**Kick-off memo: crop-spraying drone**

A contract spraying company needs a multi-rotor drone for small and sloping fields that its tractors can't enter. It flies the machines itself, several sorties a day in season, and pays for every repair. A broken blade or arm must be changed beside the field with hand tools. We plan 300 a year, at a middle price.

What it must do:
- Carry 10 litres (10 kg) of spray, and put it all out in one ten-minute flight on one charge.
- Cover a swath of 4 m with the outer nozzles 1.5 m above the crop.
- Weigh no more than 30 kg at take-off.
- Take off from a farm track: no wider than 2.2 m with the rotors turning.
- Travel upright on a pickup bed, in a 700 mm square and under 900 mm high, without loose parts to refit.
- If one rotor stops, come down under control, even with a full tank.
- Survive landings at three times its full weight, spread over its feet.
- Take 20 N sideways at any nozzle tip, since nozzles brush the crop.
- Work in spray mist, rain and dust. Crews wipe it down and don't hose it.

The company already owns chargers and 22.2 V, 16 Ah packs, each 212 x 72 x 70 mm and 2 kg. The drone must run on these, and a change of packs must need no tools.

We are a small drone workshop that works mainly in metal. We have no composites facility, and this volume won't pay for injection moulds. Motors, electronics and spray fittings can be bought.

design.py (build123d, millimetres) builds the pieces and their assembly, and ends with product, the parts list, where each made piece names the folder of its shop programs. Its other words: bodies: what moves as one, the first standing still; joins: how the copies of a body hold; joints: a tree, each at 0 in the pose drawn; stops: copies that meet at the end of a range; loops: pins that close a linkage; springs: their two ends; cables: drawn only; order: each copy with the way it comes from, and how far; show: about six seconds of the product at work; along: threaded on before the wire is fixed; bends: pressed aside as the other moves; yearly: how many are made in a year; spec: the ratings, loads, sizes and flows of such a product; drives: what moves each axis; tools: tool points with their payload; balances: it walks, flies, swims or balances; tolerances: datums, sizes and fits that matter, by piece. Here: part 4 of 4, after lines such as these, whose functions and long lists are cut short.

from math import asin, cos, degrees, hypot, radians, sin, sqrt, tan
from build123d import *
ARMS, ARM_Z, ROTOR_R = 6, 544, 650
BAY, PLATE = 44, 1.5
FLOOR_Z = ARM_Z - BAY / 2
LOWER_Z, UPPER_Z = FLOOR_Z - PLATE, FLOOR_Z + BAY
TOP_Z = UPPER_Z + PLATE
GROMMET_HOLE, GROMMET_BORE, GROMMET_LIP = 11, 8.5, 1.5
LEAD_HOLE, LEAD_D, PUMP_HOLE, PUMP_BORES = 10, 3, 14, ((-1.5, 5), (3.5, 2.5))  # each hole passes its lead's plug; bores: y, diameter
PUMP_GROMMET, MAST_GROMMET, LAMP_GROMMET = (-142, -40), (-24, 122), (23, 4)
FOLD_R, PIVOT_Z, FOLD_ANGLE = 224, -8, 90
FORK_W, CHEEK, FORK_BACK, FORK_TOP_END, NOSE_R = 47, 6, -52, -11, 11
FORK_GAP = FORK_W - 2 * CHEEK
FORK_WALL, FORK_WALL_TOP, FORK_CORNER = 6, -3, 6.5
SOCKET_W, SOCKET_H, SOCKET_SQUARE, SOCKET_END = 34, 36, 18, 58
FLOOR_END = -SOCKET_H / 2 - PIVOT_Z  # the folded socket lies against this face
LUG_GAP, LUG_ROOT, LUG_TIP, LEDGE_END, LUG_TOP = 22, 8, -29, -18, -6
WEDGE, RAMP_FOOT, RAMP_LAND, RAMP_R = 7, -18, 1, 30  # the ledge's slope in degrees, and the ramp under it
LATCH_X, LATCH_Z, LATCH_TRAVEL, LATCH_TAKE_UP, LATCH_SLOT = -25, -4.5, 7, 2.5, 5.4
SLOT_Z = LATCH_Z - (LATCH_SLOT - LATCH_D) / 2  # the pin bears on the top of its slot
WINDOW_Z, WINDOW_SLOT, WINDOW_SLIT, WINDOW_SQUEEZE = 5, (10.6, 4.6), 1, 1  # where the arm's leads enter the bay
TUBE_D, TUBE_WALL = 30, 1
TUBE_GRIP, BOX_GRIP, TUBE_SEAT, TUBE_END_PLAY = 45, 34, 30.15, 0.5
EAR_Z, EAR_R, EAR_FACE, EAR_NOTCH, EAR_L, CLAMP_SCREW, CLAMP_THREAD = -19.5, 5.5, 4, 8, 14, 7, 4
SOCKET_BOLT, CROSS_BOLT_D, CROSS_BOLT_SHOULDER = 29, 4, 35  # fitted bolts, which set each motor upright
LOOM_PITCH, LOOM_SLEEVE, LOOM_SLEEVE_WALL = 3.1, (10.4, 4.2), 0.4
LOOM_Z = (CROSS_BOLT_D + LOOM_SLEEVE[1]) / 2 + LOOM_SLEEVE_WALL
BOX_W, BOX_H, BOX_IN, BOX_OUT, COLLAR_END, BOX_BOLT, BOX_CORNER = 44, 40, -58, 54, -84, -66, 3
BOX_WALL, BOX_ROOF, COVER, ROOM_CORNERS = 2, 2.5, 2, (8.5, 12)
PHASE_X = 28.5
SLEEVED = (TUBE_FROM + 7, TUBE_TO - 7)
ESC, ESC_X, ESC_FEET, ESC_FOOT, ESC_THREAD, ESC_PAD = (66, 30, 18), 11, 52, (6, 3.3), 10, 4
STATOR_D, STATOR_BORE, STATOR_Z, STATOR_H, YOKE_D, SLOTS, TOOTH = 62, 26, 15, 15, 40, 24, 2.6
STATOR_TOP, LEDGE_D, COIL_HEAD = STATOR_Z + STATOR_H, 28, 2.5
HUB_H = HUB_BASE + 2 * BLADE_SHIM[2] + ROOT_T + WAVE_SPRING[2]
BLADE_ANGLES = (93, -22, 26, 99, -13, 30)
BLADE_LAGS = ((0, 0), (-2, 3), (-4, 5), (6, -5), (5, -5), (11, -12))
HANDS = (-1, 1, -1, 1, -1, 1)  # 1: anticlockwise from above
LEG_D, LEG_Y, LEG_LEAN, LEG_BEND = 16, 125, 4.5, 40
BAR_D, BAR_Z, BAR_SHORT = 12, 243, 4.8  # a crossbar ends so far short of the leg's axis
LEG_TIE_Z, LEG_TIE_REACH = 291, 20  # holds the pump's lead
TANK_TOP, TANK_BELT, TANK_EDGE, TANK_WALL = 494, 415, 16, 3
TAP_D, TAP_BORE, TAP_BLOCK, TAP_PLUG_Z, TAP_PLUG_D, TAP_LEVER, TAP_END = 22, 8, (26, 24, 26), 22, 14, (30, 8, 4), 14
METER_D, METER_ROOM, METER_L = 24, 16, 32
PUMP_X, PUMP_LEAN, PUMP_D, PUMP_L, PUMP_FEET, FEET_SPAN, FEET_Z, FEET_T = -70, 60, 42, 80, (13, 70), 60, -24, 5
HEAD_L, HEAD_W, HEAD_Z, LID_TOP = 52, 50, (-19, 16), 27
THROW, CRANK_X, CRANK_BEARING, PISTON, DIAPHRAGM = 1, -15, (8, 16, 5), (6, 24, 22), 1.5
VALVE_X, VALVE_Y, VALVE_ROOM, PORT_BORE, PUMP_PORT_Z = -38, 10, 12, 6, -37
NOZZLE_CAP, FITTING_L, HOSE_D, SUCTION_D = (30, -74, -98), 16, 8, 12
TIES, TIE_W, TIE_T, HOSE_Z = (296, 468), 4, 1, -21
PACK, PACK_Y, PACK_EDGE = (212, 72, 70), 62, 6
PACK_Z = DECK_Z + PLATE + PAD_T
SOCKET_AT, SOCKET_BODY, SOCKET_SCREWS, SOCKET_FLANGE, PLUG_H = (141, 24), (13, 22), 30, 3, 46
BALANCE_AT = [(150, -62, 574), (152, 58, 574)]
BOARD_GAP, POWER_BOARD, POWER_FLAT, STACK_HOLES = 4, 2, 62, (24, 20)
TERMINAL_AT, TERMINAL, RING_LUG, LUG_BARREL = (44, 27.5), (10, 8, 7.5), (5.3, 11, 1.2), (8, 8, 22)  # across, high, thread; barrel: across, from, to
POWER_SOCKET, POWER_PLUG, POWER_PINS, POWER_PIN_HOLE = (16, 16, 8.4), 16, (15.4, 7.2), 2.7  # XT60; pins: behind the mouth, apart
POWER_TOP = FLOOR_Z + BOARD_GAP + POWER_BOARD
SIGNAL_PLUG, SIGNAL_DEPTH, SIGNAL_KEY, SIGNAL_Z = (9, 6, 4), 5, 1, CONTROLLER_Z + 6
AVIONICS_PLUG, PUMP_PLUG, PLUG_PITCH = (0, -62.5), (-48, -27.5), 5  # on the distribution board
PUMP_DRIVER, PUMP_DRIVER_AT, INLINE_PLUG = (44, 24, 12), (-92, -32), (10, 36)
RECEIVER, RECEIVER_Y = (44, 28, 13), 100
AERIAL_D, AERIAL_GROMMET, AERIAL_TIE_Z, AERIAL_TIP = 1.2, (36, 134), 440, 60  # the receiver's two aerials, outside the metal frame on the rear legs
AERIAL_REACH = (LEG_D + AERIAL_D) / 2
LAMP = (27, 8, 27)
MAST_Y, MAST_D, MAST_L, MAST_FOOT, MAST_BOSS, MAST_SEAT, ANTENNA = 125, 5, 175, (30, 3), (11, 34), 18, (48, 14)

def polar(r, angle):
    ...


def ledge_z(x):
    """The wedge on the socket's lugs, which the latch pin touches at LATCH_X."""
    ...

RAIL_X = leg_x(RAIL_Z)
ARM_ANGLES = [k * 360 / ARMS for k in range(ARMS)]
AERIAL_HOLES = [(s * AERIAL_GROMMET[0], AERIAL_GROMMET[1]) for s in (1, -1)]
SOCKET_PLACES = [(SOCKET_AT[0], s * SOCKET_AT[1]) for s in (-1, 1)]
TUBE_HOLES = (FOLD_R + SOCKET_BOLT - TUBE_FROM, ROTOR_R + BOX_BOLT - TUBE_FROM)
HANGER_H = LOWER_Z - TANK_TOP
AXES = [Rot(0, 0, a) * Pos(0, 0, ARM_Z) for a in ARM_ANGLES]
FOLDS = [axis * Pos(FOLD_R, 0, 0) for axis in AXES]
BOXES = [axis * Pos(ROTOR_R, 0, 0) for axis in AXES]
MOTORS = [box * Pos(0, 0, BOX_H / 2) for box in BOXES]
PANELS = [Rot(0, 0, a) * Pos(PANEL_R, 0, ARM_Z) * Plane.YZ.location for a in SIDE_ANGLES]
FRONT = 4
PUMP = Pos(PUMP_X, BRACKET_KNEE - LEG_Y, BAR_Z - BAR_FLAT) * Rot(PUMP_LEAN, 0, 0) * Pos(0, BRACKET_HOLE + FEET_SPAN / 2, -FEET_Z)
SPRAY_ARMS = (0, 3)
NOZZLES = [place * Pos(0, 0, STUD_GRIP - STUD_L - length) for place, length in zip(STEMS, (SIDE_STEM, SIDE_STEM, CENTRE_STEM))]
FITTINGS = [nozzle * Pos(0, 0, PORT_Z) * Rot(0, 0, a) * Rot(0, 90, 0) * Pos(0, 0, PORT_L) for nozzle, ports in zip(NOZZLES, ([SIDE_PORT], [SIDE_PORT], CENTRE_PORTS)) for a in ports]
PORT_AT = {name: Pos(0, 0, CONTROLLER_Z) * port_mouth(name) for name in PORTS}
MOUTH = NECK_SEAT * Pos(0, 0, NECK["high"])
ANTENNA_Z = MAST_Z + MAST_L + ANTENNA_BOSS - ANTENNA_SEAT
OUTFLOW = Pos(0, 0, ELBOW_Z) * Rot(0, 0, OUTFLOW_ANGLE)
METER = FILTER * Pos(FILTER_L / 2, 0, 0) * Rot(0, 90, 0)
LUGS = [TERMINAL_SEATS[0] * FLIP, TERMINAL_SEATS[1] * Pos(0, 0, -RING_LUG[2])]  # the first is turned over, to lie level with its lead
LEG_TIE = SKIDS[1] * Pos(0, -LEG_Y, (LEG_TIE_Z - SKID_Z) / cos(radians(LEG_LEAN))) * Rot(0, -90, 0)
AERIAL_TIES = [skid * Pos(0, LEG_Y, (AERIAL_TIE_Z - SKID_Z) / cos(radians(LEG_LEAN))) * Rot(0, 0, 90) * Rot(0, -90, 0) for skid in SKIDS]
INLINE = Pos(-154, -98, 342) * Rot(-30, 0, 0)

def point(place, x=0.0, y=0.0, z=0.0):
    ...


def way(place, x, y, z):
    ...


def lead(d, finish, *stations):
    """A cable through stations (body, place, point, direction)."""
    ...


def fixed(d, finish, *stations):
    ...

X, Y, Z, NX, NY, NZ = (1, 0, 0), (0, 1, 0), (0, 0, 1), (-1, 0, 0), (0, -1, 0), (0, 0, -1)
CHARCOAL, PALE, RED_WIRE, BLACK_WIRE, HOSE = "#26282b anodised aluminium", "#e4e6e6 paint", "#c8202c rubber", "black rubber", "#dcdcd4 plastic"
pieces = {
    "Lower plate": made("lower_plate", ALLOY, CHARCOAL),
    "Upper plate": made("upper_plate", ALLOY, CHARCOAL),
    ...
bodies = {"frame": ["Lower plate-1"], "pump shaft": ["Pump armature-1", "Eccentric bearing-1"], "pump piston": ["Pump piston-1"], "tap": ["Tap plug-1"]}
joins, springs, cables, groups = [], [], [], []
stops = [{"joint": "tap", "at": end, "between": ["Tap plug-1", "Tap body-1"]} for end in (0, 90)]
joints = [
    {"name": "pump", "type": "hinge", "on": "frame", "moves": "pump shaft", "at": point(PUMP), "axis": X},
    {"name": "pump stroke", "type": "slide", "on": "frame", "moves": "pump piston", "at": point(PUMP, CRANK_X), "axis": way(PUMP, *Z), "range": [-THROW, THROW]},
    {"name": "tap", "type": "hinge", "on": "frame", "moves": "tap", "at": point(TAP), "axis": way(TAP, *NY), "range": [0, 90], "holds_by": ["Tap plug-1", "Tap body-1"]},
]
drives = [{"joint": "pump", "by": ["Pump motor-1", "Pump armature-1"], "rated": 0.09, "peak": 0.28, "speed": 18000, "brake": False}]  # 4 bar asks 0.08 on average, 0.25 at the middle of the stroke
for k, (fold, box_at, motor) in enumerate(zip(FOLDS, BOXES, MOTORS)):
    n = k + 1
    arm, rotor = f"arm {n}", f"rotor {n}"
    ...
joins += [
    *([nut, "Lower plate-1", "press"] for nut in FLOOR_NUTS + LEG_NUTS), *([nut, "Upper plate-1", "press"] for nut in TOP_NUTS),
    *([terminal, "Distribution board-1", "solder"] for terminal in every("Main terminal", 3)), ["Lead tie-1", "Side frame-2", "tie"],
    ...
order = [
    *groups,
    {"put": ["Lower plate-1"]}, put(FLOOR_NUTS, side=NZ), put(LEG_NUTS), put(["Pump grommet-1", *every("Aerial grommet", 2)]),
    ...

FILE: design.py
# Rails:
#   44.4 V (50.4 full) from the two packs in series, through the anti-spark plugs, 8 AWG leads and ring lugs to the distribution board:
#     93 A hovering full at 4350 rpm; 226 A for seconds at 6000 rpm, the flight controller's limit, which lifts 1.9 times the full weight.
#     A slow 200 A fuse guards this common path; each branch has a smaller one, which blows first, so that one fault stops one load.
#   12 V, 3.2 A and 10 A at most, from the pump controller, behind a 5 A fuse
#   5 V 0.8 A from the converter on the distribution board, behind a 1 A fuse and a diode with a store, which bridges the clearing of another fuse
# Loads:
#   rotor motors 1 to 6: a 60 A speed controller each, behind a 60 A fuse, an XT60 plug and a 12 AWG pair (15.5 A hovering, 38 A peak);
#     three 14 AWG phase wires (23 A hovering, 47 A peak); its throttle by a signal lead from the flight controller
#   pump: the pump controller, through a sealed plug and the pressure switch; its throttle by a signal lead from the flight controller
#   flight controller: 5 V and the packs' voltage share one lead from the distribution board
#   antenna and compass, receiver, status lamp, flow meter: a lead each to the flight controller, with 5 V
# No brakes, encoders, fans or stop button: the pilot disarms by radio, and pulling a battery plug cuts every drive.
# Each arm's leads lie in a bow in the bay and a hump over the pivot, and stay slack when it is folded; their plugs pass the bush.
# The phase wires loop round their controller, so that the cover can be lowered; their bullet plugs are left off
PLUG_END, PLUG_Z = POWER_FLAT + POWER_PLUG, POWER_TOP + POWER_SOCKET[2] / 2 - ARM_Z
ESC_END, ESC_TOP = ESC_X - ESC[0] / 2, COVER + ESC_FOOT[1] + ESC[2] - BOX_H / 2
LOOM_BOW, SIGNAL_LIFT = ((-109, 27, 3), (-76, 0, WINDOW_Z)), 4  # from the fold; here the signal lead lies over the pair
LOOM_HUMP = ((FORK_BACK + FORK_WALL / 2, 0, WINDOW_Z), (-20, 0, 13))
PHASE_D, PHASE_YS, PHASE_LOW, PHASE_Z, PHASE_LOOP = 3.5, (-10, 8, 11.7), ESC_TOP - 15.5, ESC_TOP + 2, 11


def port(name, outward=1):
    """Where a lead leaves its plug at the flight controller, or with -1 arrives there."""
    return point(PORT_AT[name], SIGNAL_PLUG[0] - SIGNAL_DEPTH), way(PORT_AT[name], outward, 0, 0)


for k, (axis, fold, box_at) in enumerate(zip(AXES, FOLDS, BOXES)):
    arm = f"arm {k + 1}"
    for d, finish, y in ((4, RED_WIRE, LOOM_PITCH), (4, BLACK_WIRE, -LOOM_PITCH), (2, "#e8e8e8 rubber", 0)):
        start = [("frame", axis, (PLUG_END, y, PLUG_Z), X)] if y else [("frame", Pos(), *port(arm)), ("frame", axis, (PLUG_END + 2, 0, 0), X)]
        bow = [(x, aside, z if y else z + SIGNAL_LIFT) for x, aside, z in LOOM_BOW]
        cables.append(lead(d, finish, *start, *(("frame", fold, (x, y + aside, z), X) for x, aside, z in (*bow, *LOOM_HUMP)), (arm, fold, (LUG_ROOT + 2, y, LOOM_Z), X),
                           (arm, axis, (SLEEVED[1], y, LOOM_Z), X), (arm, box_at, (ESC_END, y, ESC_TOP - 4), X)))
    for y, angle in zip(PHASE_YS, (-60, 180, 60)):
        dx, dy = polar(0.58 * PHASE_D, angle)  # the three lie as a triangle in the grommet
        cables.append(lead(PHASE_D, BLACK_WIRE, *((arm, box_at, p, w) for p, w in (
            ((ESC_END, y, PHASE_LOW), NX), ((ESC_END - PHASE_LOOP, y, PHASE_LOW + PHASE_LOOP), Z), ((ESC_END, y, PHASE_LOW + 2 * PHASE_LOOP), X),
            ((PHASE_X + dx - PHASE_LOOP, 2 * dy, PHASE_Z), X), ((PHASE_X + dx, dy, PHASE_Z + PHASE_LOOP), Z), ((PHASE_X + dx, dy, BOX_H / 2 + STATOR_Z - COIL_HEAD), Z)))))

PLUG_TOP, SOCKET_END_Z = TOP_Z + SOCKET_FLANGE + PLUG_H, TOP_Z - 12
for s, (x, y), (bx, by, bz), lug in zip((-1, 1), SOCKET_PLACES, BALANCE_AT, LUGS):
    for finish, dy, (ax, ay, az), rise in ((RED_WIRE if s < 0 else BLACK_WIRE, -5, (128, 46, 60), 0), (BLACK_WIRE if s < 0 else RED_WIRE, 5, (131, 53, 63), 0.3)):
        cables.append(fixed(6, finish, ((PACK[0] / 2, s * (PACK_Y + dy), PACK_Z + 55), X), ((ax, s * ay, PACK_Z + az), (0.5, -s * 0.7, rise)), ((x, y - s * dy, PLUG_TOP), NZ)))
    cables.append(fixed(4, RED_WIRE, ((PACK[0] / 2, s * (PACK_Y + 18), PACK_Z + 44), X), ((bx, by, bz + 24), NZ)))
    cables.append(fixed(6, RED_WIRE if s < 0 else BLACK_WIRE, ((x, y + s * 5, SOCKET_END_Z), NZ), ((x - 21, y + s * 5, SOCKET_END_Z - 21), NX), (point(lug, LUG_BARREL[2], 0, LUG_BARREL[0] / 2), NX)))
LINK_R = SOCKET_AT[1] - 5
cables.append(fixed(6, RED_WIRE, ((SOCKET_AT[0], -LINK_R, SOCKET_END_Z), NZ), ((SOCKET_AT[0], 0, SOCKET_END_Z - LINK_R), Y), ((SOCKET_AT[0], LINK_R, SOCKET_END_Z), Z)))  # puts the packs in series

(gx, gy), (mx, my), (lx, lz), (px, py) = PUMP_GROMMET, MAST_GROMMET, LAMP_GROMMET, PUMP_DRIVER_AT
(pump_y, pump_lead), (meter_y, meter_lead), driver_top = *PUMP_BORES, FLOOR_Z + PUMP_DRIVER[2]
cables += [
    *(fixed(2, finish, ((PUMP_PLUG[0], PUMP_PLUG[1] + dy, POWER_TOP), Z), ((PUMP_PLUG[0] - 15, PUMP_PLUG[1] + dy - 2, POWER_TOP + 20), NX), ((px + 16, py + dy, driver_top), NZ)) for finish, dy in ((RED_WIRE, PLUG_PITCH / 2), (BLACK_WIRE, -PLUG_PITCH / 2))),
    fixed(2, "#e8e8e8 rubber", port("pump"), ((px + 20, py + 16, SIGNAL_Z - 2), (-1, -0.3, -0.3)), ((px, py + 6, driver_top), NZ)),
    fixed(3, BLACK_WIRE, ((*AVIONICS_PLUG, POWER_TOP), Z), ((-4, -46, SIGNAL_Z), Y), port("avionics", -1)),
    lead(2, BLACK_WIRE, *(("frame", PANELS[FRONT], p, w) for p, w in (((LAMP[0] / 2, lz, PLATE + LAMP[1] - 1.5), (1, 0, 0.3)), ((lx, lz, PLATE), NZ), ((lx, lz, -10), NZ))),
         ("frame", Pos(), (8, -80, SIGNAL_Z - 1), Y), ("frame", Pos(), *port("lamp", -1))),
    fixed(2.5, BLACK_WIRE, ((0, RECEIVER_Y - RECEIVER[1] / 2, FLOOR_Z + 7), NY), ((4, 55, SIGNAL_Z - 3), (0, -1, 0.4)), port("receiver", -1)),
    fixed(LEAD_D, BLACK_WIRE, ((-8, MAST_Y, ANTENNA_Z), NZ), ((-4.2, MAST_Y, ANTENNA_Z - 40), NZ), ((-4.2, MAST_Y, PACK_Z + 90), NZ), ((mx, my, TOP_Z + 12), NZ), ((mx, my, UPPER_Z - 2), NZ), ((mx + 1, my - 13, SIGNAL_Z - 4), NY), port("antenna", -1)),
    lead(pump_lead, BLACK_WIRE, *(("frame", Pos(), p, w) for p, w in (
        ((px - 17, py - 6, driver_top), Z), (((px - 17 + gx) / 2, gy, driver_top + 17), NX), ((gx, gy + pump_y, driver_top), NZ), ((gx, gy + pump_y, LOWER_Z - 2), NZ),
        ((-151, -44, TANK_TOP + 2), (-0.6, -0.1, -1)), ((-160, -50, 455), NZ))), ("frame", INLINE, (0, 0, INLINE_PLUG[1] / 2), NZ)),
    lead(pump_lead, BLACK_WIRE, ("frame", INLINE, (0, 0, -INLINE_PLUG[1] / 2), NZ), ("frame", LEG_TIE, (0, 0, -LEG_TIE_REACH), NX),
         *(("frame", Pos(), (x, 12 - LEG_Y, BAR_Z - 4), X) for x in (-132, -96)), ("frame", PUMP, (3.5, -PUMP_D / 2, -6), Y)),
    lead(LEAD_D, RED_WIRE, *(("frame", PUMP, p, w) for p, w in (  # the pump's own, from its pressure switch
        ((-HEAD_L - 10, -19, 18), NY), ((4 - HEAD_L, -HEAD_W / 2 - 8, 17), X), ((-9, -HEAD_W / 2 - 8, 8), X), ((3.5, -PUMP_D / 2, 6), Y)))),
    lead(meter_lead, BLACK_WIRE, *(("frame", Pos(), p, w) for p, w in (
        port("meter"), ((gx + 22, gy + 8, SIGNAL_Z + 2), (-1, -0.2, 0)), ((gx, gy + meter_y, driver_top), NZ), ((gx, gy + meter_y, LOWER_Z - 2), NZ), ((-150, -30, TANK_TOP + 1), (-0.6, 0.3, -1)),
        ((-159, -10, 440), NZ), ((-118, 0, 330), (1, 0, -1)))), ("frame", METER, (-METER_D / 2, 0, METER_ROOM / 2), X)),
]

# Aerials: down through the floor and over the tank to the rear legs; their tips stand out past the tank, square to each other
for s, (x, y), tie_at in zip((1, -1), AERIAL_HOLES, AERIAL_TIES):
    over_tank, (out, down) = TANK_TOP + HANGER_H / 2, polar(AERIAL_TIP, 45)
    from_bay = (
        ((s * 10, RECEIVER_Y + RECEIVER[1] / 2, FLOOR_Z + 7), Y), ((x - s * 10, y, FLOOR_Z + 11), (s, 0, 0)), ((x, y, FLOOR_Z + GROMMET_LIP), NZ), ((x, y, LOWER_Z - GROMMET_LIP), NZ),
        ((x + s * 12, y, over_tank), (s, 0, 0)), ((s * (RAIL_X - LEG_BEND), y, over_tank), (s, 0, 0)))
    on_leg = (((TIE_W, 0, -AERIAL_REACH), NX), ((-TIE_W, 0, -AERIAL_REACH), NX), ((-16, -s * 5, -AERIAL_REACH), (-1, -s, 0)), ((-16 - down, -s * (5 + out), -AERIAL_REACH), (-1, -s, 0)))
    cables.append(lead(AERIAL_D, "grey rubber", *(("frame", Pos(), p, w) for p, w in from_bay), *(("frame", tie_at, p, w) for p, w in on_leg)))

# Hoses: meter, pump, centre nozzle, and from there to each side nozzle. Each is pushed home in its socket, and drawn to its mouth
cables += [
    lead(SUCTION_D, HOSE, ("frame", METER, (0, 0, METER_L), Z), ("frame", PUMP, (VALVE_X, VALVE_Y, PUMP_PORT_Z), Z)),
    lead(HOSE_D, HOSE, ("frame", PUMP, (VALVE_X, -VALVE_Y, PUMP_PORT_Z), NZ), ("frame", Pos(), (-55, -42, 220), (1, 0, -0.3)), ("frame", FITTINGS[4], (0, 0, FITTING_L), NZ)),
    *(lead(HOSE_D, HOSE, ("frame", FITTINGS[branch], (0, 0, FITTING_L), Z), ("frame", Pos(), (s * 135, -112, 218), (s, 0.7, 0.6)), ("frame", Pos(), (s * 200, -30, 350), (s * 0.2, 0.4, 1)), ("frame", Pos(), (s * 222, -22, 450), (s * 0.25, 0, 1)),
           (f"arm {k + 1}", AXES[k], (TIES[0], 0, HOSE_Z), (1, s * 0.6, 0.35)), (f"arm {k + 1}", AXES[k], (TIES[0] + 25, s * 7, HOSE_Z + 3), X),
           (f"arm {k + 1}", AXES[k], (TIES[1] - 50, 0, HOSE_Z + 1.5), X), (f"arm {k + 1}", AXES[k], (TIES[1], 0, HOSE_Z), (1, 0, -0.12)), (f"arm {k + 1}", FITTINGS[SPRAY_ARMS.index(k)], (0, 0, FITTING_L), NZ)) for k, s, branch in ((0, 1, 3), (3, -1, 2))),
]


def each(joint, value):
    return {joint.format(k + 1): value(k) if callable(value) else value for k in range(ARMS)}


def stowed(k):
    """The turn that lays rotor k square to its arm."""
    return HANDS[k] * ((ARM_ANGLES[k] - BLADE_ANGLES[k]) % 180 - 90)


def blades_at(fold):
    """The values of all blade joints, folded by that angle toward the frame."""
    inward = [fold if (BLADE_ANGLES[k] + HANDS[k] * stowed(k) - ARM_ANGLES[k]) % 360 < 180 else -fold for k in range(ARMS)]
    return {**each("blade {}a", lambda k: inward[k] - BLADE_LAGS[k][0]), **each("blade {}b", lambda k: -inward[k] - BLADE_LAGS[k][1])}


product = {
    "name": "Agricultural spraying hexacopter drone, 10 litres",
    "yearly": 300,
    "pieces": pieces,
    "bodies": bodies,
    "joins": joins,
    "joints": joints,
    "stops": stops,
    "loops": [{"between": ["pump piston", "pump shaft"], "type": "slot", "at": point(PUMP, CRANK_X, THROW), "axis": X, "along": way(PUMP, *Y)}],
    "bends": [["Pump diaphragm-1", "Pump piston-1"]],  # the piston's studs lie in the diaphragm's buttons, and draw it back too
    "springs": springs,
    "drives": drives,
    "tools": [{"on": "Tank-1", "at": [0, 0, TANK_TOP - TANK_WALL], "payload_kg": 10}],
    "balances": True,
    "cables": cables,
    "tolerances": {
        "Propeller hub": {"general": "ISO 2768-mK", "features": [{"at": [0, 0, HUB_H / 2], "size": "H7", "position": 0.03}]},
        # These places move the latch pin 1.9 along its wedge at worst; its slot allows 2.5, and the lug 4.
        "Root fork": {"general": "ISO 2768-mK", "features": [
            {"at": [0, (FORK_W - CHEEK) / 2, PIVOT_Z], "size": "H7", "position": 0.05}, {"at": [RAMP_FOOT, FORK_GAP / 2 - 3, -SOCKET_H / 2], "place": 0.05},
            {"at": [LATCH_X, (FORK_W - CHEEK) / 2, SLOT_Z + LATCH_SLOT / 2], "place": 0.03}]},
        "Arm socket": {"general": "ISO 2768-mK", "features": [
            {"at": [0, (SOCKET_W + LUG_GAP) / 4, PIVOT_Z], "size": "H7", "position": 0.05}, {"at": [SOCKET_END - EAR_L, 0, TUBE_SEAT / 2], "size": "H8"},
            {"at": [SOCKET_BOLT, (SOCKET_W + TUBE_SEAT) / 4, 0], "size": "H7", "position": 0.05}, {"at": [FLOOR_END, (SOCKET_W + LUG_GAP) / 4, -SOCKET_H / 2], "place": 0.05},
            {"at": [LATCH_X, (SOCKET_W + LUG_GAP) / 4, round(ledge_z(LATCH_X), 3)], "place": 0.03}]},
        "Motor box": {"general": "ISO 2768-mK", "features": [
            {"at": [BOX_BOLT, (SOCKET_W + TUBE_SEAT) / 4, 0], "size": "H7", "position": 0.05}, {"at": [COLLAR_END + EAR_L, 0, TUBE_SEAT / 2], "size": "H8"}]},
        "Arm tube": {"general": "ISO 2768-mK", "features": [{"at": [x, (TUBE_D - TUBE_WALL) / 2, 0], "size": "H7", "position": 0.1} for x in TUBE_HOLES]},
    },
    "order": order,
    "show": [
        {"move": {**each("rotor {}", stowed), **blades_at(90)}, "seconds": 0.6},
        {"move": each("latch {}", LATCH_TRAVEL), "seconds": 0.2},
        {"move": each("fold {}", FOLD_ANGLE), "seconds": 1},
        {"move": each("fold {}", 0), "seconds": 1},
        {"move": each("latch {}", 0), "seconds": 0.2},
        {"move": blades_at(0), "seconds": 0.5},
        {"move": {**each("rotor {}", 1800), "pump": 1440}, "seconds": 3, "steady": True},
    ],
    "spec": {
        "grams": 14000,
        "volts": 44.4, "watts": 3600, "run_hours": 0.17, "use": "outdoor, wet, vehicle", "rpm": 4350,  # watts: the mean of a flight; rpm: hovering full
        "flows": [  # through tank and tap, filter and meter, and a nozzle; hoses and pump lie before the last
            {"of": "water", "bar": 0.03, "in": point(MOUTH, z=-10), "out": point(OUTFLOW, TAP_END), "open": {"tap": 0}, "shut": {"tap": 90}, "bore": 2},
            {"of": "water", "bar": 0.03, "in": point(OUTFLOW, TAP_END), "out": point(METER, z=METER_L - 2), "bore": 2},
            {"of": "water", "bar": 4, "in": point(FITTINGS[0], z=FITTING_L - 2), "out": point(NOZZLES[0], z=NOZZLE_CAP[2] + 5), "bore": 3},
        ],
        "loads": [{"on": "Motor box-1", "newtons": 80, "way": Z, "at": point(MOTORS[0])}],  # a rotor's thrust at 6000 rpm
    },
}
